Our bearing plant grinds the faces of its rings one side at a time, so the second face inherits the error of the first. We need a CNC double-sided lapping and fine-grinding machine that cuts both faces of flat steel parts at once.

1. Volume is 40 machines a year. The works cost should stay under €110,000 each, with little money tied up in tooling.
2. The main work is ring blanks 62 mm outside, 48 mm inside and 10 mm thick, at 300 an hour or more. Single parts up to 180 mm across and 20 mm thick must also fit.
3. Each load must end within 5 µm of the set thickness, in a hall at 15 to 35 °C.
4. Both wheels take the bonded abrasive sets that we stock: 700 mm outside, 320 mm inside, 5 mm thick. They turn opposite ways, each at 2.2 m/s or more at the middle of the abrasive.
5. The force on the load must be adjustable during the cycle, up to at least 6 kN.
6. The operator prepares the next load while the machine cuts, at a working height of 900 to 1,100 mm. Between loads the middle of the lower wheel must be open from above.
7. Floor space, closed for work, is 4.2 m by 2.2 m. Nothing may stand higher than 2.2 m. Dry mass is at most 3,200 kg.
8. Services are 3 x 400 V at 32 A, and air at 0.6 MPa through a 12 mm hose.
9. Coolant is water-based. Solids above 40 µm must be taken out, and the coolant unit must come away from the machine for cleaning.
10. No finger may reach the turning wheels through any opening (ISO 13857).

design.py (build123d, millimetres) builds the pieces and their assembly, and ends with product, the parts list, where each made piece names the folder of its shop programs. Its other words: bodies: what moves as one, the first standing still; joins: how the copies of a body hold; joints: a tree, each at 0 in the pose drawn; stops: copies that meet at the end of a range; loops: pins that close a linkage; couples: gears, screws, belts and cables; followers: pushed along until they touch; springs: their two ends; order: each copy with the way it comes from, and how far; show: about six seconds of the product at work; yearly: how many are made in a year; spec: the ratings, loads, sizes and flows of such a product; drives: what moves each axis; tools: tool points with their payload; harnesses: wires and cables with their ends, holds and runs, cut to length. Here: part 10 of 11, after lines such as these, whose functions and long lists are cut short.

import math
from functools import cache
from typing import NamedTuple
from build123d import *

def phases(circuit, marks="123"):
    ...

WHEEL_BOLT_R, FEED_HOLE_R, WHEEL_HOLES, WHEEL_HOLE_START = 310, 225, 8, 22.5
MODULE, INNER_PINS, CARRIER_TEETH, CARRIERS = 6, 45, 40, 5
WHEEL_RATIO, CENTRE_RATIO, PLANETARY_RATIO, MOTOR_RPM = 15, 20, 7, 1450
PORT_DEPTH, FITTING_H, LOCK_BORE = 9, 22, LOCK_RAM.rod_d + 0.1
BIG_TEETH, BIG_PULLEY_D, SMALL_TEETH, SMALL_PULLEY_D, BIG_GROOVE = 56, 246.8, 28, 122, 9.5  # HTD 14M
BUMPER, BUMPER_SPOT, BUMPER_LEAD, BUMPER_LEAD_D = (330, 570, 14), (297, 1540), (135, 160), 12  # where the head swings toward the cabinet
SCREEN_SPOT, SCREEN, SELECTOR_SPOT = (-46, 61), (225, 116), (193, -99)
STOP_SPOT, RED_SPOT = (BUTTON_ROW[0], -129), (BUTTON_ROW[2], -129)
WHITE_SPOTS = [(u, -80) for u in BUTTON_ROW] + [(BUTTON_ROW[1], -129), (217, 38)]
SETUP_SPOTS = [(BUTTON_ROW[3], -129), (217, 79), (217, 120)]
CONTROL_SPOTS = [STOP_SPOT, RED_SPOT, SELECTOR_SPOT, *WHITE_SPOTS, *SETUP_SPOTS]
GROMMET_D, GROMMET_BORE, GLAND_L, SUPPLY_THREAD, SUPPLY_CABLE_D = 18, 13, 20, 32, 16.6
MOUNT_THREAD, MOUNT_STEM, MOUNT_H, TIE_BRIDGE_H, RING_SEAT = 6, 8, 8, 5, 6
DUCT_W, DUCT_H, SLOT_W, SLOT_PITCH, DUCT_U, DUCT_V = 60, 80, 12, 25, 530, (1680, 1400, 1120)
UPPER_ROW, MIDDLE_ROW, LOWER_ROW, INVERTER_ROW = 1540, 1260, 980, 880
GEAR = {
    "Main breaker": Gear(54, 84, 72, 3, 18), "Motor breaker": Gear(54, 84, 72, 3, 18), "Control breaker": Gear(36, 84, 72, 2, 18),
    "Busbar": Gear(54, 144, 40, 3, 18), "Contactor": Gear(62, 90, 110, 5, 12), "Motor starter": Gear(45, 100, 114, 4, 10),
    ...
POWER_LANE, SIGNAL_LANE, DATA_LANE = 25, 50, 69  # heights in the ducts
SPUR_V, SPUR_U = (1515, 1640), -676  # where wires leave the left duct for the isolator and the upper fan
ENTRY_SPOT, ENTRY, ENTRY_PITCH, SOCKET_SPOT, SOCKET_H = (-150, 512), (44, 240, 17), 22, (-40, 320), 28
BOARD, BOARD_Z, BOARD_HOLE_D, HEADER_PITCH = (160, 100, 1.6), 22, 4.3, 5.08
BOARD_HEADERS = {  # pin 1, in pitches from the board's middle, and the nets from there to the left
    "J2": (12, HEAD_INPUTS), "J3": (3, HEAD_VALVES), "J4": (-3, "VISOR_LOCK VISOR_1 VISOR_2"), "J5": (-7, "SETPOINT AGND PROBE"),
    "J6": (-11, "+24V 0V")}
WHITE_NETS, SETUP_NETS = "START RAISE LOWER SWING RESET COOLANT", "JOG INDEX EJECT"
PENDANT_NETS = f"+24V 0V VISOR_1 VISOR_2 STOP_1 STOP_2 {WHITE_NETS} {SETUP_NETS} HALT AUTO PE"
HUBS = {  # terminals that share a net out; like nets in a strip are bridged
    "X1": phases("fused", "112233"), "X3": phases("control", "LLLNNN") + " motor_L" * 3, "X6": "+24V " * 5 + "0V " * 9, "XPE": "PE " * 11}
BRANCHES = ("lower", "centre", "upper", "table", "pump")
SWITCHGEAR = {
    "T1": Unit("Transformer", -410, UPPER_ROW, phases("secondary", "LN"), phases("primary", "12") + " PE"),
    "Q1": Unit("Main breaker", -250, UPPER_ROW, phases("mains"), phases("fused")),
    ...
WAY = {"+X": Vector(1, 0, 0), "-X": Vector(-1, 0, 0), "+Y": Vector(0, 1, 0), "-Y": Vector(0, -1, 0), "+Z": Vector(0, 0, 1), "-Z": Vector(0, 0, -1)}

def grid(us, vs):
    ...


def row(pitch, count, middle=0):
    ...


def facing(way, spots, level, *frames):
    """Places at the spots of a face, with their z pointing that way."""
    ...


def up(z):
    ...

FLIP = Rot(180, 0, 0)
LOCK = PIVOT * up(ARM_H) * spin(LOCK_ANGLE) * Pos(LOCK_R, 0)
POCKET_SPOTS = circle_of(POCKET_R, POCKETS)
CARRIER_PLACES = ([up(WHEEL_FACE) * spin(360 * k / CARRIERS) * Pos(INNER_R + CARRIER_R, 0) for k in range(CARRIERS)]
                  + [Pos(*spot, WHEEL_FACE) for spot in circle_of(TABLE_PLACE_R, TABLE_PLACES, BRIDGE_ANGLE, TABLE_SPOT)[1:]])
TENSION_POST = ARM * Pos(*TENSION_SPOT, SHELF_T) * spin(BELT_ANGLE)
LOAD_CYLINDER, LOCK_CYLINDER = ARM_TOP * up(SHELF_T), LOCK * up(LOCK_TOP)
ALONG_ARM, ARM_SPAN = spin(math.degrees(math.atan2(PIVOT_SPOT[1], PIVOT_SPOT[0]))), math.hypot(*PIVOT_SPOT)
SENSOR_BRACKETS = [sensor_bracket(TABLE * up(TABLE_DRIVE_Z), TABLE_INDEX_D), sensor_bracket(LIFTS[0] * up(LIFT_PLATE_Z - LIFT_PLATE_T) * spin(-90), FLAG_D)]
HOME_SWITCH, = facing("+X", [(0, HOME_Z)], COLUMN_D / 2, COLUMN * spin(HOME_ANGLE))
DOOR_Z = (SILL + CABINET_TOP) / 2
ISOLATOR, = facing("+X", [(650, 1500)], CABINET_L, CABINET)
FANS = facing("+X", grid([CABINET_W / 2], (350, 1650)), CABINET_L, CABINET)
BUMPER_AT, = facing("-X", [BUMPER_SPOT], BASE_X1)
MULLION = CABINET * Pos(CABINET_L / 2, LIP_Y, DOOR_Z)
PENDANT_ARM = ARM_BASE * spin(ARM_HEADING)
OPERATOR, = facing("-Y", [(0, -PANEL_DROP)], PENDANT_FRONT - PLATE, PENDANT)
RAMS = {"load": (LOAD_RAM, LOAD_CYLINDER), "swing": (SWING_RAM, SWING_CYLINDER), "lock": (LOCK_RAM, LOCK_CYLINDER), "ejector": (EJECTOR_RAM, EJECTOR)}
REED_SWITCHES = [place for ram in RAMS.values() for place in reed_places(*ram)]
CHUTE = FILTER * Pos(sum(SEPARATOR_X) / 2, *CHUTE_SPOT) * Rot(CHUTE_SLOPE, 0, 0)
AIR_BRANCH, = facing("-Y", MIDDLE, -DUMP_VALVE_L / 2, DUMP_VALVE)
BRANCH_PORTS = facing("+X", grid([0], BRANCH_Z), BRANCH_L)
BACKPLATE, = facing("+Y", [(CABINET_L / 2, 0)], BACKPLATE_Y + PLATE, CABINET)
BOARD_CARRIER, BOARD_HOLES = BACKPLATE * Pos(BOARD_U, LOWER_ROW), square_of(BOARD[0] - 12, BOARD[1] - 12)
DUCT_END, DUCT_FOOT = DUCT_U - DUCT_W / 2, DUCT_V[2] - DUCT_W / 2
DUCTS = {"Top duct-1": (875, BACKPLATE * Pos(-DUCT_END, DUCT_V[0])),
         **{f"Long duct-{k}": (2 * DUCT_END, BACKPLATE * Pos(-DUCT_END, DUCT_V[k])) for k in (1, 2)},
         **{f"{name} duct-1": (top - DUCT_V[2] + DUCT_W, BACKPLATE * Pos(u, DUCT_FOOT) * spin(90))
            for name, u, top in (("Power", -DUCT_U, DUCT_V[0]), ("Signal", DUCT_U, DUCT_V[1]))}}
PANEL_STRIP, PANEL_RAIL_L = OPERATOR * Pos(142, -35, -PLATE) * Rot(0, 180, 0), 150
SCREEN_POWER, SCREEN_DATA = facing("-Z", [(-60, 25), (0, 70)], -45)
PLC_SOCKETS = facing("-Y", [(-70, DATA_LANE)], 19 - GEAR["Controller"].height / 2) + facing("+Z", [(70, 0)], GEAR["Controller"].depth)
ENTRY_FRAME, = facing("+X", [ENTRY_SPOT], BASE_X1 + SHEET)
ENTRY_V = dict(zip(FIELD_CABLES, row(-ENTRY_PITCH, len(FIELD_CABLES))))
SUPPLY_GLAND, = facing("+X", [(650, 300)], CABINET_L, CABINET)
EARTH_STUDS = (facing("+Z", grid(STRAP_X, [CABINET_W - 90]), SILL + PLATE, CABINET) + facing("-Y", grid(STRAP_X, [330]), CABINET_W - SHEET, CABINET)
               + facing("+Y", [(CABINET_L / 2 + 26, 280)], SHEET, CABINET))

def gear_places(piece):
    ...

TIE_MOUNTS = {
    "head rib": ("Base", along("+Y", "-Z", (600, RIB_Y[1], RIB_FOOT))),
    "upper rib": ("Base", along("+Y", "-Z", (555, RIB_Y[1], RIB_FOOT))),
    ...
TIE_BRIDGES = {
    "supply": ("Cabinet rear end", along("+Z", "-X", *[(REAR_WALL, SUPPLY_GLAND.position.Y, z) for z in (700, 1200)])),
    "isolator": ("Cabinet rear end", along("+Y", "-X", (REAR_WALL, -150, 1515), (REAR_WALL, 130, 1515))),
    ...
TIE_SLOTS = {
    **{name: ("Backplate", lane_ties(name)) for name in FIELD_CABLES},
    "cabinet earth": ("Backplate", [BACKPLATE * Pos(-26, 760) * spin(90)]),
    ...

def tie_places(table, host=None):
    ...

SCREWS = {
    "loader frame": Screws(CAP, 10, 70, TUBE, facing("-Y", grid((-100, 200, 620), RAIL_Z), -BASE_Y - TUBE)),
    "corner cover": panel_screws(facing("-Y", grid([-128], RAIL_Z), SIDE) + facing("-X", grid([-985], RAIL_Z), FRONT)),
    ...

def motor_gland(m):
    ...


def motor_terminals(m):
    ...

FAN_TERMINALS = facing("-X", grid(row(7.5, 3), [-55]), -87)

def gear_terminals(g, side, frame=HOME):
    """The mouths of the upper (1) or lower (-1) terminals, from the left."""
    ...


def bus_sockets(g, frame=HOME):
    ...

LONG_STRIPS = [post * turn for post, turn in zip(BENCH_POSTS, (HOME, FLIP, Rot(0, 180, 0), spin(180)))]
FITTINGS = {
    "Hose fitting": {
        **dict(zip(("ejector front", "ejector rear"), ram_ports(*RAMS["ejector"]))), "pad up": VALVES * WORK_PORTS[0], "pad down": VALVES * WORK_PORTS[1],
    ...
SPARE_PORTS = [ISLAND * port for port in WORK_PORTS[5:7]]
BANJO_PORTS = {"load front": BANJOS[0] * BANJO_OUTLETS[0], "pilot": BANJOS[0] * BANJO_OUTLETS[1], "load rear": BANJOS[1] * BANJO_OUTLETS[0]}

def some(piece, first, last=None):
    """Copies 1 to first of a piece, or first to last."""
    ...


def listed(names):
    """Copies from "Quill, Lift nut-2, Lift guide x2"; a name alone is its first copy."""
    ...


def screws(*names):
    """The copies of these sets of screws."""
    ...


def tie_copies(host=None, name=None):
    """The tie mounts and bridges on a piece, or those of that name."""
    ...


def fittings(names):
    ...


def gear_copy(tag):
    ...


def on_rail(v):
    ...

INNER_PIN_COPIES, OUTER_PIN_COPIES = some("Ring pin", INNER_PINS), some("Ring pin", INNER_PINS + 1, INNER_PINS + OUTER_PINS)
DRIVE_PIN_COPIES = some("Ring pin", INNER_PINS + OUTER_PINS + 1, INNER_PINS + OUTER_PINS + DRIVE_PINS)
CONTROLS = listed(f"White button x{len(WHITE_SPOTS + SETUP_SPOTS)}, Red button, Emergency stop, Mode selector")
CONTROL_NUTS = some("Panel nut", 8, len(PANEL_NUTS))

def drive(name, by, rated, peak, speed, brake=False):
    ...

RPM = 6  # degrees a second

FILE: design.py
DRIVES = [  # the cylinders at 0.6 MPa
    drive("lower wheel", "Wheel motor case-1, Wheel motor shaft-1", 460, 690, RPM * MOTOR_RPM / WHEEL_RATIO),
    drive("spindle", "Wheel motor case-2, Wheel motor shaft-2", 470, 700, RPM * MOTOR_RPM / PLANETARY_RATIO * SMALL_TEETH / BIG_TEETH),
    drive("inner ring", "Centre motor case, Centre motor shaft", 230, 345, RPM * MOTOR_RPM / CENTRE_RATIO),
    drive("quill", "Load cylinder, Load rod", 6880, 7360, 40, True),
    drive("swing", "Swing cylinder, Swing rod", 140, 185, 15),
    drive("lock pin", "Lock cylinder, Lock pin", 630, 750, 100),
    drive("outer ring", "Lift motor, Lift motor shaft", 3000, 4500, 4, True),
    drive("table", "Table gearmotor, Table gearmotor hub", 90, 130, 5 * RPM, True),
    drive("ejector", "Ejector cylinder, Ejector rod", 1680, 1870, 50),
    drive("band", "Cart motor-1, Cart motor shaft-1", 8, 8, 5 * RPM),
    drive("drum", "Cart motor-2, Cart motor shaft-2", 8, 8, 2.3 * RPM),
]


def put(names, way="+Z", travel=300, **more):
    copies = [names] if names[0] == "@" else listed(names) if isinstance(names, str) else names
    return {"put": copies, **(more or {"from": list(WAY[way] if isinstance(way, str) else way), "travel": travel})}


def fasten(*names, only=slice(None)):
    """Steps that drive in these sets of screws."""
    return [step for name in names for step in by_side(screws(name)[only], SCREWS[name].places[only], SCREWS[name].length + SCREWS[name].sunk + 2)]


def reach_in(name, *way_out, spread=0, clear=2):
    """Steps for screws in a closed place: each leaves its hole, moves away from the middle of its set by spread, and takes the way out."""
    s = SCREWS[name]
    middle = sum((place.position for place in s.places), Vector()) / len(s.places)
    draw = list(s.places[0].z_axis.direction * (s.length + s.sunk + clear))
    if not spread:
        return [put(screws(name), path=[draw, *way_out])]
    return [put([copy], path=[draw, list((place.position - middle).normalized() * spread), *way_out]) for copy, place in zip(screws(name), s.places)]


def group(name, steps, way="+Z", travel=300, **more):
    """Built aside, then put in as one."""
    return [{"group": name, "steps": steps}, put("@" + name, way, travel, **more)]


def one_by_one(names, way="+Z", travel=300):
    return [put([copy], way, travel) for copy in listed(names)]


def rings(number, k):
    return [f"Bearing {number} inner-{k}", f"Bearing {number} outer-{k}"]


def hinges(first, last):
    return [put(f"Hinge fixed leaf-{k}, Hinge moving leaf-{k}", "+Y", 60) for k in range(first, last + 1)]


def bench_post(k, way):
    return group(f"bench post {k}", [put(f"Bench post-{k}"), put(f"Panel strip-{k}", LONG_STRIPS[k - 1].x_axis.direction, 20),
                                     put(f"Panel strip-{k + 4}", "+Z", 650)], way)


def chain_drive(k, outside, inside):
    return [put(f"Cart motor-{k}, Cart motor shaft-{k}", inside, 40), *fasten("cart motors", only=slice(4 * k - 4, 4 * k)),
            put(some("Sprocket", 2 * k - 1, 2 * k), outside, 40), *fasten("sprockets", only=slice(2 * k - 2, 2 * k)), put(f"Chain-{k}", in_place="wound"),
            put(some("Box spacer", 2 * k + 3, 2 * k + 4), outside, 40), put(f"Chain guard-{k}", outside, 60), *fasten("chain guards", only=slice(2 * k - 2, 2 * k))]


def feet(first, last):
    """Each foot goes in with its lock nut on."""
    return [step for k in range(first, last + 1) for step in group(f"foot {k}", [put(f"Levelling foot-{k}"), put(f"Foot nut-{k}", "+Z", 80)], "-Z", 80)]


def switches(k, copies, name, *way_out):
    """A bracket is fitted with its switches, then screwed on."""
    ahead = SENSOR_BRACKETS[k - 1].x_axis.direction
    return [*group(name, [put(f"Sensor bracket-{k}"), put(some("Proximity switch", *copies), ahead, 60)],
                   path=[[0, 0, -12], *way_out]), *reach_in(name, *way_out)]


def cylinder(name, parts, way="+Z"):
    """A cylinder goes in with its reed switches on."""
    k = 2 * list(RAMS).index(name)
    return group(f"{name} ram", [put(parts), put(some("Reed switch", k + 1, k + 2), REED_SWITCHES[k].z_axis.direction, 20), *fasten(f"{name} switches")], way)


def hose(name, clips):
    """A hose is threaded through the machine with its clips on."""
    return [put(name, in_place="threaded"), put(clips, along=name + "-1")]


def by_side(copies, places, travel=20, *way_out):
    """Steps that put each copy in along its place's z, one for each side that they come from."""
    sides = {}
    for copy, place in zip(copies, places):
        sides.setdefault(tuple(round(v, 6) + 0 for v in place.z_axis.direction), []).append(copy)
    return [put(copies, path=[[travel * v for v in way], *way_out]) if way_out else put(copies, way, travel) for way, copies in sides.items()]


def tie_holders(host, *way):
    return by_side(tie_copies(host), tie_places(TIE_MOUNTS, host) + tie_places(TIE_BRIDGES, host), *way)


def screw_in(piece, first, last):
    places = SPARE_PORTS if piece == "Blanking plug" else list(FITTINGS[piece].values())
    return by_side(some(piece, first, last), places[first - 1:last])


def castors(first, last):
    return [put(some("Castor bracket", first, first + 1), "-X"), put(some("Castor bracket", last - 1, last), "+X"),
            *[put(f"Castor fork-{k}, Castor wheel-{k}", "-Z", 60) for k in range(first, last + 1)], put(some("Nut M12", first, last), "+Z", 40)]


SERVICE_WAY = [[0, 0, -70], [250, 0, 0], [0, 1200, 0]]  # from under the deck out by the far window
DOOR_WAY = [[0, 900, 0]]
FAN_WAY = [[0, -340, 0], [0, 0, FANS[1].position.Z - DOOR_Z], [900, 0, 0]]  # from the door locks out by a fan's opening
ORDER = [
    # Base, loader frame and tray
    *group("base", [put("Base"), *feet(1, 4), *tie_holders("Base", 140, [0, 0, -700]), *fasten("base earth")]),
    *group("loader frame", [
        put("Frame post-1"), put("Long rail x2", "+X"), put("End rail x2", "+Y"), put("Frame post-2", "+Y"), put("Long rail-3, Long rail-4", "+X"),
        put("Frame post-3, Frame post-4", "+X"), put("End rail-3, End rail-4", "+X"), put("Table plate"), put("Foot plate x2", "-Z"),
        *tie_holders("Long rail-4"), *feet(5, 6)], "-Y"),
    *fasten("loader frame"),
    *group("tray", [
        *one_by_one("Tray floor, Tray front wall, Tray rear wall, Loader rim, Splash wall, Cable screen, Sensor post, Post cap, Reflector post"),
        put("Tray collar x2, Bridge post x5"), put("Cable grommet-9", "-Y", 30)]),
    put("Drain elbow", path=[[0, 0, -100], [-500, 0, 0]]),
    *fasten("tray"), put("Carrier sensor", "-Y", 40),
    put("Guide gasket x2, Table O ring"), put("Lift guide x2"), *fasten("lift guides"),
    put("Lift wiper x2"), put("Grease nipple-4", "+X", 20), put("Grease nipple-5", "-X", 20),
    # Lower spindle and its drives
    *group("lower spindle", [
        put("Spindle housing"), put(rings(32020, 1)), put("Main seal"), put("Main shaft", "+Z", 600),
        put(rings(32018, 1), "-Z"), put("Tab washer MB18-1", "-Z"), put("Shaft nut KM18-1", "-Z"), put("Main key", "+X", 60),
        put("Grease nipple-1", path=[[0, 0, -20], [-100, 0, 0]]), put("Grease nipple-2", "-X", 100), *fasten("grease plug")], "+Z", 700),
    *fasten("housing"),
    put("Wheel reducer case, Wheel reducer output, Wheel reducer input", path=[[0, 0, -190], [260, 0, 0], [0, 0, 120], [0, 800, 0]]),
    *reach_in("wheel reducer", [-900, 0, 0], spread=90),
    *group("centre reducer", [put("Centre reducer case, Centre reducer output, Centre reducer input"), put("Reducer adapter"), *fasten("centre reducer")],
           path=[[0, 0, -5], [0, -200, 0], [330, 0, 0], [0, 0, 80], [0, -1100, 0]]),
    *fasten("adapter"),
    put("Wheel motor case-1, Wheel motor shaft-1", "+X", 700), *reach_in("lower motor", [700, 0, 0], spread=30),
    put("Centre motor case, Centre motor shaft", "+X", 700), *reach_in("centre motor", [700, 0, 0], spread=30),
    *group("centre shaft", [put("Centre shaft"), put(rings(32008, 1), "-Z", 600), put(rings(32008, 2)), put("Centre key x2", "+X", 60),
                              put("Grease nipple-3", "-Z", 20)], "+Z", 900),
    put("Ring index disc", "-Z", 40), *fasten("ring index"), put("Fork sensor", path=[[-15, 0, 0], [0, 0, -60]]), *reach_in("ring switch", [0, 0, -60]),
    # Ring lift
    put("Lift nut x2", "-Z", 80), put("Nut plate x2", path=[[0, 0, -10], *SERVICE_WAY]), *reach_in("nut plates", *SERVICE_WAY),
    put("Lift screw x2", "+Z", 320), put("Lift stop x2", "-Z", 40), *fasten("lift stops"), *switches(2, (2, 3), "lift switches", *SERVICE_WAY),
    *[put(f"Idler stud-{k}, Idler roller-{k}", path=[[0, 0, -60], [0, y, 0], [0, 0, -120], [-300, 0, 0]]) for k, y in ((1, 105), (2, -105))],
    *group("lift drive", [put("Lift motor, Lift motor shaft"), put("Lift motor plate"), *fasten("lift motor"), put("Lift pulley"), *fasten("lift pulley")],
           path=[[0, 0, -50], [0, -190, 0], [0, 0, -150], [0, -900, 0]]),
    *reach_in("lift motor plate", [0, 0, -200], [0, -1000, 0], spread=12),
    put("Lift belt", in_place="wound"),
    # Lower wheel, pin rings and loading table
    put("Setting ring"), put("Lower flange"), *fasten("lower flange"), put("Centre seal"),
    *group("lower wheel", one_by_one("Wheel body-1, Abrasive layer-1")), put(screws("lower wheel"), "+Z", 80),
    *group("inner ring", [put("Inner pin ring"), put(INNER_PIN_COPIES, "+Z", 40)]), put("Probe anvil"),
    *group("outer ring", [put("Outer pin ring"), put(OUTER_PIN_COPIES, "+Z", 40)]), *fasten("outer ring"),
    put("Ring fence x2"), *fasten("ring fence"),
    *group("table spindle", [put("Table housing"), put(rings(6208, 2)), put("Table shaft", "+Z", 400),
                             *group("table cover", one_by_one("Table cover, Table seal")), *fasten("table cover"), put("Table spacer", "-Z"),
                             put(rings(6208, 1), "-Z"), put("Shaft nut KM8", "-Z"), put("Table key, Hub key", "+X", 80)], "+Z", 400),
    *fasten("table housing"), put("Table hub"),
    put("Table gearmotor, Table gearmotor hub", path=[[0, 0, -200], [0, -600, 0]]), *reach_in("table drive", [0, 0, -220], [0, -700, 0], spread=66),
    put("Table index disc", "-Z", 40), *fasten("table index"), *switches(1, (1, 1), "table switch", [0, 0, -60], [0, -700, 0]),
    put("Rotary table"), *fasten("table", "table centre"), put("Bridge jack x5"), put("Bridge plate"), *fasten("bridge plate"),
    put(some("Carrier", len(CARRIER_PLACES)), "+Z", 40), put(some("Hook ring", CARRIERS), "+Z", 40),
    put(some("Workpiece", len(CARRIER_PLACES) * len(POCKET_SPOTS)), "+Z", 40),
    # Column and head
    put("Column", "+Z", 500), *fasten("column"), put("Column skirt", "+Z", 500),
    put("Home switch", HOME_SWITCH.z_axis.direction, 40), put("Pivot post"), *fasten("pivot post"),
    *group("head", [
        put("Head arm"), put("Eye bolt x2", "+Z", 60), put("Grease nipple-6, Grease nipple-7", ALONG_ARM.y_axis.direction, 20),
        put("Quill liner", "+Z", 400), put(rings(32020, 2), "-Z"), put("Pulley hub", "-Z"), *fasten("pulley hub"),
        *group("spindle pulley", [put("Spindle pulley"), put(rings(16018, 1), "-Z"), put(rings(16018, 2), "-Z")], "-Z"),
        put("Tab washer MB18-3", "-Z"), put("Shaft nut KM18-3", "-Z"), put("Spline hub", "-Z"), *fasten("spline hub"),
        *group("quill", [put("Quill"), put(rings(32009, 1), "-Z")], "+Z", 400), put("Quill key", "-X", 80), *fasten("quill key"),
        *group("upper spindle", [
            put("Upper spindle"),
            *group("drive collar", [put("Drive ring"), put("Drive collar", "+Z", 40), put("Shear pin x3", "+Z", 40)], "+Z", 480), *fasten("drive collar"),
            *group("drive plate", [put("Drive plate"), put(DRIVE_PIN_COPIES, "+Z", 50), put("Float bearing inner, Float bearing outer", "-Z")], "-Z"),
            put("Tab washer MB9-2", "-Z"), put("Shaft nut KM9-2", "-Z"), put("Spindle bellows", "+Z", 450)], "-Z"),
        put(rings(32009, 2)), put("Tab washer MB9-1"), put("Shaft nut KM9-1"),
        *group("probe", [put("Quill cap"), put("Probe tube", "-Z")], "+Z", 750), *fasten("quill cap"), put("Thickness probe, Probe plunger", "-Z"),
        put("Lead tube", "+Y", 80), put("Probe gland", "+Y", 20), *tie_holders("Head arm"), put("Sensor box"), *fasten("sensor box"),
        *group("load cylinder", [put("Cylinder plate"), *cylinder("load", "Load cylinder, Load rod"), *fasten("load cylinder"),
                                 put("Holding valve", "+Y", 60)]), *fasten("cylinder plate"),
        *group("tension post", [put("Tension post"), *fasten("belt tension"), put("Nut M12-10", TENSION_POST.x_axis.direction, 30)], "+Z", 400),
        put("Planetary case, Planetary output, Planetary input", "+Z", 450), *reach_in("planetary", [0, -500, 0], spread=30, clear=17),
        put("Drive pulley", "-Z"), put("Spindle belt", in_place="wound"), put("Pulley flange", "-Z"), *fasten("drive pulley"),
        put("Wheel motor case-2, Wheel motor shaft-2"), *reach_in("upper motor", [0, 0, 500], spread=30), put("Coolant nozzle", "-Z"),
        put("Flow switch", path=[[0, 0, 20], [0, 300, 0]]),
        put("Hood hanger x3", "-Z"),
        *group("hood", [*one_by_one("Hood wall, Hood sill, Hood lid, Neck guard-1, Neck guard-2"), put("Hinge jib", path=[[-40, 0, 0], [0, 0, 400]]),
                        *tie_holders("Hood lid"), put("Cable grommet-5", "+Z", 20),
                        put("Visor switch, Visor rest", "-X"), *fasten("visor switch", "visor rest")], "-Z"), *fasten("hood", "jib"),
        *group("upper wheel", [
            put("Wheel body-2"), put("Abrasive layer-2", "-Z"), put("Upper flange"), *fasten("upper wheel"),
            *group("coolant ring", [*one_by_one("Coolant ring floor, Coolant ring shield, Coolant ring wall, Coolant ring rim, Coolant ring lip"),
                                    put(some("Feed tube", WHEEL_HOLES), "-Z")]),
            *fasten("coolant ring")], "-Z"),
        *[put([copy], path=[[0, 0, 100], [0, math.copysign(70, place.position.Y), 0], [-700, 0, 0]])
          for copy, place in zip(screws("drive plate"), SCREWS["drive plate"].places)]], "+Z", 800),
    put(rings(32018, 2)), put("Tab washer MB18-2"), put("Shaft nut KM18-2"), *group("swing lever", one_by_one("Swing lever, Lock bush")), *fasten("swing lever"),
    put("Lever dowel x5", "+Z", 40),
    *cylinder("swing", "Swing cylinder, Swing rod"), put("Shoulder screw x2, Hose fitting-23, Hose fitting-24", "+Z", 80),
    *group("head lock", [put("Lock bracket"), *cylinder("lock", "Lock cylinder, Lock pin"), *fasten("lock cylinder"),
                         put(some("Hose fitting", 26, 27), LOCK.y_axis.direction, 40)]),
    *fasten("lock bracket", "swing stop"), put("Nut M12-9", -LOCK.y_axis.direction, 20), put("Tie plate"), *fasten("tie plate"),
    # Coolant way to the head
    *group("riser", [put("Riser bracket"), put("Coolant swivel body, Coolant swivel head"), *reach_in("coolant swivel", [0, 0, 200], spread=70),
                     put("Coolant riser", "-Z", 60)], "+Z", 1250),
    *fasten("riser bracket"), *hose("Base hose", some("Feed clip", 3, 4)), *hose("Head hose", some("Feed clip", 5, 6)),
    # Visor and valves
    *group("visor", [*one_by_one("Visor, Visor sill, Visor stile, Visor hoop, Visor lid"),
                     put("Visor pane", turn={"at": [0, 0, 0], "axis": [0, 0, 1], "angle": 15}, path=[[600, 0, 0]]),
                     put("Visor magnet", "+X"), *fasten("visor magnet")], "-X", 700),
    *hinges(1, 2),
    put("Cover bar x2", "-X"), *fasten("cover bars"),
    *group("valve plate", [put("Valve plate"), put("Valve island-1, Proportional valve", "-X"), *fasten("valve island", "proportional valve"),
                           *screw_in("Hose fitting", 5, 12), *screw_in("Hose fitting", 21, 21), *screw_in("Blanking plug", 1, 2),
                           *screw_in("Hose fitting", 25, 25)], "-X"),
    *fasten("valve plate"),
    # The panels that cables and hoses pass
    put("Front panel", "-X"), put("Rear panel", "+X"), *fasten("front panel", "rear panel"),
    put("Recessed pull-5, Cable grommet x2, Cable grommet-6, Cart socket", "-X", 40), *fasten("cart socket"), put("Cable grommet-3, Cable grommet-4", "+X", 20),
    put("Filter regulator, Dump valve", "-X"), *fasten("air unit"), put("Air valve", "+Y"), put("Inlet fitting", "+Y", 20),
    put("Feed elbow", "-X"),
    # Cabinet and pendant
    *group("cabinet", [
        put("Cabinet floor"), put(some("Foot plate", 3, 6), "-Z"), put("Earth stud x2"), put("Cabinet back"), put("Backplate stud x4, Earth stud-5", "+Y"),
        put("Cabinet rear end"), *tie_holders("Cabinet rear end"), put("Cabinet front end"), *tie_holders("Cabinet front end"),
        *group("roof", [put("Cabinet roof"), put("Roof beam", "-Y", 850), put("Arm pad")]), *feet(7, 10),
        put("Safety bumper", "-X", 40),
        put("Cover gasket", "-Y"), *group("side cover", [put("Side cover"), put("Cover strip x2", "+Y", 30)], "-Y"), *reach_in("side cover", *DOOR_WAY, spread=-150),
        put("Isolator, Supply gland, Filter fan-1", "+X"), put("Panel nut-7, Regulator nut-5", path=[[-120, 0, 0], *DOOR_WAY]),
        put("Isolator block", path=[[-120, 0, 0], *DOOR_WAY])], "+X"),
    *reach_in("cabinet", [60, 40, 0], *DOOR_WAY), put("Entry frame", path=[[80, 0, 0], *DOOR_WAY]), *reach_in("entry frame", [80, 0, 0], *DOOR_WAY),
    *group("switchgear", [
        put("Backplate"), put("Long DIN rail x2, Lower DIN rail, Top duct, Long duct x2", "+Y"), *fasten("din rails"),
        put(screws("ducts")[:-4], path=[[0, 20, 0], [1200, 0, 0]]), put("Power duct, Signal duct", "+Y"), put(screws("ducts")[-4:], path=[[0, 20, 0], [0, 0, 900]]),
        put("Inverter x3, Transformer", "+Y"), *fasten("inverter", "transformer"),
        *[put([copy], "+Y") for v in (UPPER_ROW, MIDDLE_ROW, LOWER_ROW) for copy in on_rail(v)], put("Busbar", path=[[0, 0, 12], [0, 200, 0]]),
        put("Board carrier", "+Y"), put("Interface board", "+Y", 40), *fasten("board")], "+Y", 900),
    *fasten("backplate"),
    put("Swivel flange-1"), *fasten("arm swivel"),
    *group("pendant arm", [put("Arm tube"), put("Arm elbow x2"), put("Arm spigot x2", "-Z")]),
    *[put(copy, path=[[0, 0, -30], [0, 200, 0], [60, 0, -100], *DOOR_WAY]) for copy in ("Friction washer-1", "Shaft nut KM10-1")],
    *fasten("swivel stops", only=slice(1)),
    *group("pendant", [
        put("Pendant body"), put("Arm pad-2, Pendant post x4", "-Y"), put("Swivel flange-2"), *fasten("pendant swivel"),
        *group("handle", [put("Handle bar"), put("Handle post-1", "-X"), put("Handle post-2", "+X")], "-Z"), *fasten("handle"),
        put("Pendant seal-2", "+Y"), *group("pendant back", [put("Pendant back"), *tie_holders("Pendant back")], "+Y"), *fasten("pendant back")], "-Z", 80),
    put("Friction washer-2", "-Z", 40), put("Shaft nut KM10-2", "-Z", 40), *fasten("swivel stops", only=slice(1, 2)),
    put("Pendant seal-1", "-Y"), put("Pendant bezel", "-Y"), *fasten("bezel"),
    *group("operator panel", [
        put("Operator panel"), put("Pendant DIN rail", "+Y"), put("Touch screen, Screen glass", "-Y"), *fasten("touch screen"), put(CONTROLS, "-Y"),
        put(CONTROL_NUTS, "+Y"), put("Cable terminals-4", "+Y")], "-Y"),
    *fasten("operator panel"),
    # Bench
    *group("bench", [
        *bench_post(1, "+Z"), put("Bench cross rail x2", "+Y"), put("Bench end panel-1", "+Y", 500), *bench_post(2, "+Y"),
        put("Bench rail x4", "+X"), put("Bench front panel x2", "+X", 1600),
        *group("bench end", [*bench_post(3, "+Z"), put("Bench cross rail-3, Bench cross rail-4", "+Y"), put("Bench end panel-2", "+Y", 500), *bench_post(4, "+Y")], "+X"),
        *fasten("bench ends", "bench rails"), put("Bench foot x4", "-Z", 60), put("Round vent-1", "-Y", 40), put("Round vent-2", "+Y", 40),
        *group("bench deck", [
            put("Bench deck"), put("Valve block"), *fasten("valve block"),
            *screw_in("Hose fitting", 3, 4), *screw_in("Hose fitting", 22, 22),
            *group("ejector", [put("Ejector stand"), *cylinder("ejector", "Ejector cylinder, Ejector rod", "-Z"), *fasten("ejector"),
                               put("Hose fitting x2", "-Y", 40), put("Ejector pad")]), *fasten("ejector stand"),
            *group("bench top", [put("Bench top"), put("Top edge x2", "-Z"), put("Top end edge", "-Z"), put("Top bearer x2", "-Z"), put("Top apron", "-Z"),
                                 put("Bench leg x6", "-Z"), put("Leg brace x2", "-Z")]),
            *fasten("bench legs")]),
        *fasten("bench deck")], "+X"),
    *group("gauge bridge", [
        put("Gauge beam"), put("Beam foot x2", "-Z"), *fasten("beam feet"), put("Gauge block, Rail post x2"), put("Gauge rail"),
        *fasten("gauge rail"), put("Dial gauge x3"), *fasten("dial stems")], path=[[0, 0, 40], [0, -400, 0]]),
    # With the machine wired, its covers go on
    *group("head cover", [put("Head roof"), *one_by_one("Head near cover, Head far cover, Head cowl", "-Z")], "+Z", 750), *fasten("near cover", "far cover"),
    put("Oval plug-1", "-Y", 40), put("Oval plug-2, Head hatch", "+Y", 40), *fasten("hatch"),
    *group("gauge box", [
        put("Gauge box"), *[put(f"Pressure gauge-{k}, Gauge dial-{k}", "-X") for k in range(1, 5)], put("Panel nut x4", "+X"),
        put("Regulator x4", "+X"), put("Regulator nut x4", "-X"), put("Gauge fitting x4", "+X", 20),
        put(some("Gauge fitting", 5, 8), path=[[0, 0, 10], [100, 0, 0]]), *screw_in("Hose fitting", 13, 20),
        put("Label plate x4", "-X"), put("Box spacer x4", "+X")], "-X"),
    *fasten("gauge box"),
    put("Corner cover", (-0.7, -0.7, 0)), put("Side panel", "-Y"), put("Louvre panel", "-X"), put("Far panel", "+Y"),
    *fasten("corner cover", "side panel", "louvre panel", "far panel"), put("Recessed pull x2", "-Y", 40), put("Recessed pull-3, Recessed pull-4", "-X", 40),
    put("Mullion", turn={"at": list(MULLION.position), "axis": [0, 1, 0], "angle": 22}, path=DOOR_WAY), *fasten("mullion", "mullion head"), put("Door seal", "+Y"),
    *[step for k in (1, 2) for step in group(f"door {k}", [
        put(f"Cabinet door-{k}"), put(f"Door lock-{k}, Door lock knob-{k}", "+Y"), put(f"Panel nut-{4 + k}, Earth stud-{2 + k}", "-Y")], "+Y")],
    *hinges(3, 6),
    put("Lock tongue x2", path=FAN_WAY), *reach_in("lock tongues", *FAN_WAY), put("Filter fan-2", "+X"),
    # Coolant cart
    put("Drain bend", "-X", 60),
    *group("feed hose", [put("Feed hose"), put("Feed clip-1", "-X", 40), put("Feed clip-2", "+Z", 40)], path=[[0, 0, -60], [-500, 0, 0]]),
    *group("cart", [
        put("Tank trough"), put("Tank end x2"), put("Drain boss", "-Z", 20), *castors(1, 4),
        *group("band filter", [
            put("Filter near side"), put("Filter sill x4, Nose bar, Drip plate, Tie rod, Paper cradle x2", "+X"),
            *tie_holders("Filter near side"), put("Pool float switch", "-Z", 20),
            *group("band drive", [put("Band drive shaft"), put("Band wheel-1", "-X"), put("Band wheel-2", "+X")], "+X", 700),
            *group("band tail", [put("Band tail shaft"), put("Band wheel-3", "-X"), put("Band wheel-4", "+X")], "+X", 700),
            put("Filter cover, Filter back"), put("Filter far side", "+X"),
            put("Band shoe x2", path=[[0, 0, -105], [0, 34, 0], [0, 0, -150]]), put("Band rail x2", "-Z"), *fasten("filter sides"),
            put("Mesh band", in_place="threaded"), put("Flange bush-1, Flange bush-3", "-X"), put("Flange bush-4, Flange bush-5", "+X"),
            *fasten("bushes", only=slice(2)), *fasten("bushes", only=slice(4, 10)), *chain_drive(1, "-X", "+X"),
            *group("paper", [put("Paper axle"), put("Paper roll", "+X", 700)]), put("Paper web", in_place="threaded"),
            put("Cable grommet-7, Cable grommet-8", "+X", 20), put("Tank lid", "-Z"), *fasten("filter"), put("Tank float switch", "-Z", 20)]),
        *fasten("tank lid"), put("Coolant pump, Junction box"), *fasten("pump", "junction box"),
        *group("separator", [
            put("Separator near side"), put("Separator trough, Sludge chute", "+X"), put("Stud lug-1", "-X"),
            *group("drum", [put("Drum shell"), put("Magnet stack", "+X", 400), put("Drum disc-1", "-X"), put("Drum disc-2", "+X"), put("Drum shaft", "+X", 400)], "+X", 400),
            put("Separator far side", "+X"), put("Stud lug-2, Inlet pipe", "+X"), put("Flange bush-2", "+X"), put("Flange bush-6", "-X"),
            *fasten("bushes", only=slice(2, 4)), *fasten("bushes", only=slice(10, 12)),
            put("Scraper", CHUTE.z_axis.direction), *fasten("scraper"), *chain_drive(2, "+X", "-X")]),
        *fasten("separator"),
        *group("squeeze roller", [put("Roller axle"), put("Squeeze roller", "+X", 400)]), put("Stop sleeve x2"), put("Roller spring x2"),
        put("Wide washer x2"), *fasten("roller studs"), put("Junction lid"), *fasten("junction lid"),
        *group("paper lid", [put("Paper lid"), put("Recessed pull-6", "+Z", 40)])], "-X"),
    *hose("Drain hose", some("Drain clip", 2)),
    *group("bin", [put("Bin trough"), put("Bin end x2"), *castors(5, 8)], "-Y"),
]


# ---------------------------------------------------------------- wiring and air hoses
class Stop(NamedTuple):
    """An end of a harness, with its pin for each net, or a hold on its way."""
    name: str
    entry: dict
    pins: dict = {}


class Terminal(NamedTuple):
    net: str
    copy: str
    pin: int
    place: Location
    mm2: float


# Section, colour and current of the panel's wires, by circuit; each bears what its breaker lets through.
CIRCUITS = {
    **dict.fromkeys(("line", "mains", "fused", "drives"), (10, "black", 24)), "primary": (1.5, "black", 1),
    **{name: (2.5, "black", amps) for name, amps in zip(BRANCHES, (11, 5, 11, 0.5, 0.8))},
    **dict.fromkeys(("secondary", "control", "motor", "lift", "filter", "band"), (1, "red", 1.5)), "supply": (1, "blue", 2), "PE": (0.75, "green-yellow", 0),
    "0V>PE": (1.5, "green-yellow", 0)}
SIGNAL = (0.5, "blue", 0.2)
CORE_COLOURS = {"PE": "green-yellow", "+24V": "brown", "+24V_HEAD": "brown", "0V": "blue", "control_N": "blue"}
FREE_LENGTHS = {  # from stop to stop along each route
    "Supply cable": [735, 500, 503, 263], "Drive bus 1": [492], "Drive bus 2": [90], "Drive bus 3": [90], "Cabinet earth": [189, 495],
    "Base earth": [189, 340, 333, 255, 395], "Door earth 1": [435], "Door earth 2": [435], "Pendant cables": [160, 410, 155, 1245, 525, 265],
    "Lower motor cable": [485, 333, 333, 255, 375, 95], "Centre motor cable": [380, 333, 333, 255, 440, 95], "Lift motor cable": [189, 495, 255, 540],
    "Table motor cable": [190, 455, 255, 305, 530], "Cart socket cable": [189, 540, 255, 655, 453, 345, 250],
    "Sensor cables": [205, 200, 195, 195, 195, 195, 195, 200, 200, 205, 355, 255, 490, 375, 425, 410, 630, 495, 155, 350, 430, 645, 225, 495, 330,
                      210, 285, 295, 323, 323, 323, 220, 240, 280],
    "Shop air": [740], "Bench air": [245, 232, 610, 570, 320, 323, 323, 323, 323, 340], "Ejector down": [495], "Ejector up": [615],
    "Upper motor cable": [470, 333, 255, 440, 1535, 205, 440, 95], "Head cable": [135, 210, 255, 335, 1392, 190], "Quill switches": [235, 245],
    "Swing switches": [295, 155], "Lock switches": [350, 370], "Flow switch cable": [225, 245], "Pressure switch cable": [220, 310],
    "Load valve cable": [355], "Visor switch cable": [115, 375, 525, 240], "Probe cable": [400, 290, 395], "Valve cables": [71, 320, 375],
    "Head air": [640, 1535, 210, 104, 135, 205, 545, 320, 340, 495], "Swing hoses": [355, 435, 103, 685], "Load hoses": [150, 340, 520, 280],
    "Bumper cable": [260, 400],
    "Swing feed": [170], "Load feed": [305], "Lift feed": [405], "Lock feed": [510], "Load pressure": [270], "Pilot air": [310], "Swing gauge": [115],
    "Load gauge": [115], "Lift gauge": [115], "Lock gauge": [115], "Cart feed cable": [195, 75], "Cart pump cable": [320, 254, 81],
    "Cart tank cable": [170, 80], "Cart pool cable": [380, 80], "Cart band cable": [195, 242, 235, 373, 445, 85], "Cart drum cable": [785, 225, 86],
}


def circuit(net):
    return CIRCUITS.get(net.partition("_")[0], SIGNAL)


def xyz(spot):
    return [round(v, 3) + 0 for v in (spot.position if isinstance(spot, Location) else spot)]


def numbered(nets):
    return {net: str(pin) for pin, net in enumerate(nets.split(), 1) if net != "-"}


def end(name, copy, by, place, nets="", **more):
    """What leaves along the z of a place; its pins carry the nets in turn."""
    return Stop(name, {"on": listed(copy)[0], "by": by, "at": xyz(place), "out": xyz(place.z_axis.direction), "row": xyz(place.x_axis.direction), **more}, numbered(nets))


def open_end(name, spot, nets=""):
    return Stop(name, {"by": "open", "at": list(spot), "out": [0, -1, 0]}, numbered(nets))


def terminals(copy, places, nets, first=1):
    """An earth wire is as thick as the thickest wire beside it."""
    nets = nets.replace("|", "").split()
    return [Terminal(net, copy, first + k, place, max(circuit(other)[0] for other in (nets if net == "PE" else [net])))
            for k, (net, place) in enumerate(zip(nets, places)) if net != "-"]


def ferrules(group):
    middle = sum((t.place.position for t in group), Vector()) / len(group)
    stop = end(f"{group[0].copy}:{group[0].pin}", group[0].copy, "ferrule", group[0].place, at=xyz(middle), pins={str(t.pin): xyz(t.place) for t in group})
    return stop._replace(pins={t.net: str(t.pin) for t in group})


def edge_terminals(tag, side, nets):
    unit = SWITCHGEAR[tag]
    g = GEAR[unit.piece]
    return terminals(gear_copy(tag), gear_terminals(g, side, BACKPLATE * Pos(unit.u, unit.v)), nets, 1 if side > 0 else g.poles + 1)


def outgoing(tag):
    """One end for each cable that leaves a unit."""
    unit = SWITCHGEAR[tag]
    free = iter(edge_terminals(tag, -1 if unit.top else 1, unit.field))
    return [ferrules([next(free) for _ in numbered(nets)]) for nets in unit.field.split("|")]


def grip(name, copy, place):
    return Stop(name, {"by": listed(copy)[0], "at": xyz(place), "along": xyz(place.z_axis.direction)})


def ties(name, gap=6):
    host, places = {**TIE_MOUNTS, **TIE_BRIDGES, **TIE_SLOTS}[name]
    height = gap + MOUNT_H * (name in TIE_MOUNTS) + TIE_BRIDGE_H * (name in TIE_BRIDGES)
    return [Stop(f"{name} tie {k}", {"tie": copy, "at": xyz(place * up(height)), "along": xyz(place.x_axis.direction)})
            for k, (copy, place) in enumerate(zip(tie_copies(name=name) or listed(host) * len(places), places), 1)]


def cable(kind, a, b, **more):
    """Its cores are the nets that both its ends have."""
    nets = [net for net in a.pins if net in b.pins]
    signals = iter(("black white green yellow grey pink red violet " * 3).split())
    lines = iter(("brown black grey white " * 2).split())
    cores = [[net, a.pins[net], b.pins[net], CORE_COLOURS.get(net) or next(lines if net[0].islower() else signals), circuit(net)[2]] for net in nets]
    return {"kind": kind, "from": a.name, "to": b.name, **({"cores": cores} if cores else {}), **more}


def air_hose(d, a, b):
    return cable(f"PU hose {d}x{ {4: 2.5, 8: 6, 12: 8}[d]}", a, b, d=d)


def stops_of(routes):
    stops = [stop for route in routes for stop in route if isinstance(stop, Stop)]
    return {"ends": {s.name: s.entry for s in stops if "along" not in s.entry}, "holds": {s.name: s.entry for s in stops if "along" in s.entry}}


def harness(name, after, routes, cables=(), wires=()):
    """Routes of ends, holds and the points between them; one from hold to hold is a tied bundle."""
    lengths, runs = iter(FREE_LENGTHS.get(name, ())), []
    for route in routes:
        steps = [(step.name, next(lengths, 0)) if isinstance(step, Stop) else [xyz(step)] for step in route[:-1]]
        via = [item for step in steps for item in step] + [route[-1].name]
        runs.append({"via": via, "cover": "ties"} if "along" in route[0].entry and "along" in route[-1].entry else via)
    return {"name": name, "after": after, **stops_of(routes), "runs": runs, "cables": list(cables), "wires": list(wires)}


def one_cable(name, after, kind, *route, **more):
    return harness(name, after, [route], [cable(kind, route[0], route[-1], **more)])


def one_hose(name, after, d, *route):
    return harness(name, after, [route], [air_hose(d, route[0], route[-1])])


def wire(net, a, b, mm2=None):
    section, colour, amps = circuit(net)
    return [net, a, b, f"{mm2 or section} mm2 {colour}", amps]


def earth_lead(name, after, mm2, *route):
    return harness(name, after, [route], wires=[wire("PE", *[f"{stop.name}.{stop.pins['PE']}" for stop in (route[0], route[-1])], mm2)])


def loom(name, after, frame, ways, wires, dressing):
    """Wires that are dressed by hand. Each way leads from a common point to an end; where ways part there is a breakout."""
    stops, onward = stops_of(ways), {}
    for way in ways:
        steps = [step.name if isinstance(step, Stop) else step for step in way]
        for a, b in zip(steps, steps[1:]):
            onward.setdefault(a, {})[b] = onward.setdefault(b, {})[a] = True
    while bare := [step for step in onward if len(onward[step]) == 1 and not isinstance(step, str)]:
        del onward[next(iter(onward.pop(bare[0])))][bare[0]]
    knots = {step: step for step in onward if isinstance(step, str)}
    for k, spot in enumerate([step for step in onward if len(onward[step]) > 2], 1):
        here, back = ((frame * Pos(*point)).position for point in (spot, next(iter(onward[spot]))))
        knots[spot] = f"breakout {k}"
        stops["holds"][knots[spot]] = {"at": xyz(here), "along": xyz((here - back).normalized())}
    runs = []
    for path in [[knot, step] for knot in knots for step in onward[knot]]:
        while path[-1] not in knots:
            path += [step for step in onward[path[-1]] if step != path[-2]]
        if knots[path[0]] < knots[path[-1]]:
            via = [knots[path[0]], *[xyz(frame * Pos(*point)) for point in path[1:-1]], knots[path[-1]]]
            runs.append({"via": via, "dressed": True, **dressing(path)})
    return {"name": name, "after": after, **stops, "runs": runs, "wires": wires}


# The cabinet's panel
def slot_at(frame, place):
    return SLOT_PITCH * round((frame.inverse() * place).position.X / SLOT_PITCH)


def by_slot(frame, used):
    """Terminals that lie side by side in one edge share a branch."""
    groups = {}
    for t in sorted(used, key=lambda t: t.pin):
        groups.setdefault((t.copy, slot_at(frame, t.place), *xyz(t.place.z_axis.direction)), []).append(t)
    return list(groups.values())

def side_duct(side, v, lane):
    """From the middle of the left (-1) or the right duct up or down to v."""
    levels = [level for level in (*DUCT_V, *SPUR_V) if min(v, DUCT_V[1]) <= level <= max(v, DUCT_V[1])]
    return [(side * DUCT_U, level, lane) for level in sorted(levels, reverse=v < DUCT_V[1])]


def duct_way(side, lane, place, stop):
    """On along the duct that a terminal faces, and out by the nearest slot."""
    u, heading = slot_at(BACKPLATE, place), round(place.z_axis.direction.Z)
    v = min((level for level in DUCT_V if (level - place.position.Z) * heading > 0), key=lambda level: abs(level - place.position.Z))
    slots = range(side * (int(DUCT_END) - SLOT_PITCH), u - side, -side * SLOT_PITCH)
    return [*side_duct(side, v, lane), *[(slot, v, lane) for slot in slots], (u, v - heading * (DUCT_W / 2 + 12), lane), stop]


def in_duct(path):
    """The trunk lies in the ducts, the spurs to what is on the wall are wrapped."""
    if any(isinstance(step, str) for step in path):
        return {"cover": "spiral"} if len(path) == 2 or any(step[0] < -DUCT_U for step in path[1:-1]) else {}
    for copy, (length, start) in DUCTS.items():
        spot = (start.inverse() * BACKPLATE * Pos(sum(map(Vector, path), Vector()) / len(path))).position
        if 0 < spot.X < length and abs(spot.Y) < 1:
            return {"in": copy}
    return {}


def panel_links():
    """Pairs of terminals: the two that share a net, or each of several and the nearest free one of their hub."""
    hubs, users = [], {}
    for tag, unit in SWITCHGEAR.items():
        found = edge_terminals(tag, 1, unit.top) + edge_terminals(tag, -1, unit.bottom)
        if tag in HUBS:
            hubs += found
        else:
            for t in {t.net: t for t in found}.values() if unit.field else found:
                users.setdefault(t.net, []).append(t)
    for t in [t for group in (*SPURS, *HEADERS.values()) for t in group]:
        users[t.net].append(t)
    for net, group in users.items():
        free = [t for t in hubs if t.net == net]
        if not free:
            yield group
            continue
        for t in group:
            free.sort(key=lambda hub: ((hub.place * up(DUCT_H)).position - (t.place * up(DUCT_H)).position).length)
            hubs.remove(free[0])
            yield t, free.pop(0)
    yield [next(t for t in hubs if t.net == net)._replace(net="0V>PE", mm2=CIRCUITS["0V>PE"][0]) for net in ("0V", "PE")]  # the 24 V circuit is earthed here alone


def panel_loom(name, side, lane, links, others):
    """others: the terminals that are not in a unit's edge, with their ways."""
    used = [t for link in links for t in link if t.copy in map(gear_copy, SWITCHGEAR)]
    branches = [(group, duct_way(side, lane, group[0].place, ferrules(group))) for group in by_slot(BACKPLATE, used)] + others
    pins = {(t.copy, t.net, t.pin): f"{way[-1].name}.{t.pin}" for group, way in branches for t in group}
    wires = [wire(a.net, pins[a.copy, a.net, a.pin], pins[b.copy, b.net, b.pin], a.mm2) for a, b in links]
    return loom(name, "@switchgear", BACKPLATE, [way for group, way in branches], wires, in_duct)


def board_end(ref, pins=None):
    return Stop(ref, {"board": "Interface board-1", "ref": ref, "keyed": "coding pins"}, pins or {})


def ring(name, copy, stud, way, seat=RING_SEAT):
    return end(name, copy, "ring M6", stud * up(seat), "PE", out=xyz(WAY[way]), row=xyz(stud.z_axis.direction))


def leaving(name):
    """Along the backplate and through the entry frame into the base."""
    return [*ties(name), grip("entry", "Entry frame", ENTRY_FRAME * Pos(0, ENTRY_V[name], ENTRY[2] / 2))]


def bus_end(tag, k):
    unit = SWITCHGEAR[tag]
    return end(f"{tag} bus", gear_copy(tag), "RJ45", bus_sockets(GEAR[unit.piece], BACKPLATE * Pos(unit.u, unit.v))[k])


ISOLATOR_IN, ISOLATOR_OUT = (terminals("Isolator block-1", gear_terminals(GEAR["Isolator block"], side, ISOLATOR), phases(name) + " PE", first)
                             for side, name, first in ((-1, "line", 1), (1, "mains", 5)))
SPURS = [ISOLATOR_OUT, *[terminals(f"Filter fan-{k}", [fan * place for place in FAN_TERMINALS], "control_L control_N PE") for k, fan in enumerate(FANS, 1)]]
SPUR_WAYS = [
    [*side_duct(-1, SPUR_V[0], POWER_LANE), (SPUR_U, SPUR_V[0], POWER_LANE), *ties("isolator"), (SPUR_U, SPUR_V[0], 490), (-658, 1640, 530), (-658, 1640, 607)],
    [*side_duct(-1, DUCT_V[2], POWER_LANE), (-DUCT_U, 1040, POWER_LANE), (SPUR_U - 8, 980, POWER_LANE), *ties("fan"), (SPUR_U - 8, 350, POWER_LANE), (-640, 350, 180)],
    [*side_duct(-1, SPUR_V[1], POWER_LANE), (-640, SPUR_V[1], POWER_LANE), (-640, 1650, 180)]]
HEADERS = {ref: terminals("Interface board-1", facing("+Y", [(HEADER_PITCH * (first - (len(nets.split()) - 1) / 2), 0)], BOARD[1] / 2, BOARD_CARRIER) * 8, nets)
           for ref, (first, nets) in BOARD_HEADERS.items()}
LINKS = list(panel_links())
WIRED = "@gauge bridge"  # the step after which the machine is wired
CABINET_EARTH, BASE_EARTH = outgoing("XPE")
CABINET_WIRING = [
    panel_loom("Panel power", -1, POWER_LANE, [link for link in LINKS if circuit(link[0].net) not in (SIGNAL, CIRCUITS["supply"])],
               [(group, [*way, ferrules(group)]) for group, way in zip(SPURS, SPUR_WAYS)]),
    panel_loom("Panel supply", -1, POWER_LANE, [link for link in LINKS if circuit(link[0].net) == CIRCUITS["supply"]], []),
    panel_loom("Panel control", 1, SIGNAL_LANE, [link for link in LINKS if circuit(link[0].net) == SIGNAL],
               [(group, duct_way(1, SIGNAL_LANE, group[0].place, board_end(ref))) for ref, group in HEADERS.items()]),
    one_cable("Bumper cable", WIRED, "2x0.34 cable", end("bumper", "Safety bumper", "lead", BUMPER_AT * Pos(*BUMPER_LEAD, -BUMPER_LEAD_D) * FLIP, "BUMPER_1 BUMPER_2"),
              (810, 120, 1700), *ties("bumper"), (850, -190, 1700), (950, -230, 1680), outgoing("X4")[1]),
    one_cable("Supply cable", WIRED, "4x10 cable", open_end("mains", (2380, 760, 9), phases("line") + " PE"), (2380, 520, 30), (2300, 330, 240),
              grip("gland", "Supply gland", SUPPLY_GLAND * up(5)), (2040, 310, 400), *ties("supply"), ferrules(ISOLATOR_IN)),
    one_cable("Drive bus 1", "@switchgear", "Cat6", end("A1 bus", "Controller", "RJ45", gear_places("Controller")[0] * PLC_SOCKETS[0]),
              *[BACKPLATE * Pos(u, DUCT_V[2] + v, DATA_LANE - 4) for u, v in ((275, 30), (240, 0), (100, 0), (-40, 0), (-75, -30))], bus_end("U3", 1), d=5),
    *[one_cable(f"Drive bus {5 - k}", "@switchgear", "Cat6", bus_end(f"U{k}", 0), BACKPLATE * Pos(SWITCHGEAR[f"U{k}"].u - 75, DUCT_FOOT - 28, DATA_LANE),
                bus_end(f"U{k - 1}", 1), d=5) for k in (3, 2)],
    earth_lead("Cabinet earth", WIRED, 10, CABINET_EARTH, *ties("cabinet earth"), BACKPLATE * Pos(-26, 450, 22), ring("stud", "Earth stud-5", EARTH_STUDS[4], "+Z")),
    earth_lead("Base earth", WIRED, 10, BASE_EARTH, *leaving("earth"), (600, -120, 540), (540, -120, 640),
               ring("screw", *screws("base earth"), *SCREWS["base earth"].places, "+Y", 0)),
    *[earth_lead(f"Door earth {k}", WIRED, 6, ring("floor", f"Earth stud-{k}", EARTH_STUDS[k - 1], "-Y"), EARTH_STUDS[k - 1] * Pos(0, -70, 70),
                 EARTH_STUDS[k - 1] * Pos(0, 20, 160), ring("door", f"Earth stud-{k + 2}", EARTH_STUDS[k + 1], "-Z")) for k in (1, 2)],
]


# The pendant
def button_way(copy, spot, nets):
    u, v = spot
    pins = terminals(copy, facing("-Z", grid(row(4.5, len(nets.split()), u), [v]), -45, OPERATOR), nets)
    if v > 0:
        way = [(x, LOOM_V[0]) for x in LOOM_U if x >= LOOM_U[1]] + [(LOOM_U[-1], y) for x, y in sorted(CONTROL_SPOTS) if 0 < y <= v]
    else:
        posts = sorted({x for x, y in CONTROL_SPOTS if y < 0 and min(u, LOOM_U[1]) <= x <= max(u, LOOM_U[1])}, reverse=u < LOOM_U[1])
        way = [(LOOM_U[1], LOOM_V[0]), *[(x, LOOM_V[1]) for x in [LOOM_U[1], *posts]]]
    return [*[(*point, LOOM_Z) for point in way], ferrules(pins)]


def operator_loom():
    """The 24 V goes from button to button in twin ferrules."""
    strip = terminals("Cable terminals-4", gear_terminals(GEAR["Cable terminals"], 1, PANEL_STRIP), PENDANT_NETS)
    screen = terminals("Touch screen-1", facing("+Z", grid(row(5, 3), [0]), 0, OPERATOR * SCREEN_POWER), "+24V 0V PE")
    nets = [f"+24V {net}" for net in f"{WHITE_NETS} {SETUP_NETS} HALT".split()] + ["VISOR_1 STOP_1 VISOR_2 STOP_2", "+24V AUTO"]
    controls = sorted(zip(CONTROLS, [*WHITE_SPOTS, *SETUP_SPOTS, RED_SPOT, STOP_SPOT, SELECTOR_SPOT], nets), key=lambda control: control[1], reverse=True)
    ways = [[*[(u, LOOM_V[0], LOOM_Z) for u in LOOM_U[1:] if u <= slot_at(OPERATOR, group[0].place)], ferrules(group)] for group in by_slot(OPERATOR, strip)]
    ways += [button_way(*control) for control in controls] + [[*[(u, LOOM_V[0], LOOM_Z) for u in LOOM_U[1::-1]], ferrules(screen)]]
    chains = {net: [f"{way[-1].name}.{way[-1].pins[net]}" for way in ways if net in way[-1].pins] for net in PENDANT_NETS.split()}
    wires = [wire(net, a, b) for net, chain in chains.items() for a, b in zip(chain, chain[1:])]
    return loom("Operator panel", "Cable terminals-4", OPERATOR, ways, wires, lambda path: {})


def pendant_cables():
    panel = outgoing("X4")[0]
    strip = ferrules(terminals("Cable terminals-4", gear_terminals(GEAR["Cable terminals"], -1, PANEL_STRIP), PENDANT_NETS, GEAR["Cable terminals"].poles + 1))
    plc = end("A1 data", "Controller", "RJ45", gear_places("Controller")[0] * PLC_SOCKETS[1])
    screen = end("screen", "Touch screen", "RJ45", OPERATOR * SCREEN_DATA)
    arm = [PENDANT_ARM * Pos(x, 0, z) for x, z in ((0, -20), (0, 34), (22, 88), (90, 105), (350, 95), (610, 105), (678, 88), (700, 34), (700, -20))]
    return harness("Pendant cables", "Pendant bezel-1", [
        [panel, *ties("pendant")], [plc, BACKPLATE * Pos(450, 1330, 140), BACKPLATE * Pos(530, 1450, 90), *ties("pendant data"), *ties("pendant")],
        [*ties("pendant"), *arm, *ties("pendant back")],
        [*ties("pendant back"), *[OPERATOR * Pos(*point) for point in ((30, -60, -122), (60, -190, -100), (125, -185, -45))], strip],
        [*ties("pendant back"), *[OPERATOR * Pos(*point) for point in ((0, 20, -128), (-55, 50, -125), (-25, 80, -105))], screen]],
        [cable("18x0.34 robot cable", panel, strip), cable("Cat6", plc, screen, d=5)])


LOOM_U, LOOM_V, LOOM_Z = (-90, 37, 100, 125, 150, 175, 200, 250), (22, -105), -85
PENDANT_WIRING = [operator_loom(), pendant_cables()]


# Base, loader and bench
def port(name):
    if name in BANJO_PORTS:
        return end(name, "Holding valve", "fitting", LOAD_CYLINDER * BANJO_PORTS[name])
    return end(name, fittings(name)[0], "fitting", next(ports[name] for ports in FITTINGS.values() if name in ports) * up(FITTING_H))


def branch(k):
    return end("lubricator", "Dump valve", "fitting", AIR_BRANCH * BRANCH_PORTS[k])


def terminal_box(m, copy, place, name):
    return [grip("gland", copy, place * motor_gland(m) * up(GLAND_L / 2)),
            ferrules(terminals(copy, [place * spot for spot in motor_terminals(m)], phases(name, "UVW") + " PE"))]


def reed(k, nets):
    return end(f"reed {k}", f"Reed switch-{k}", "lead", REED_SWITCHES[k - 1] * Pos(0, 19, 6), nets)
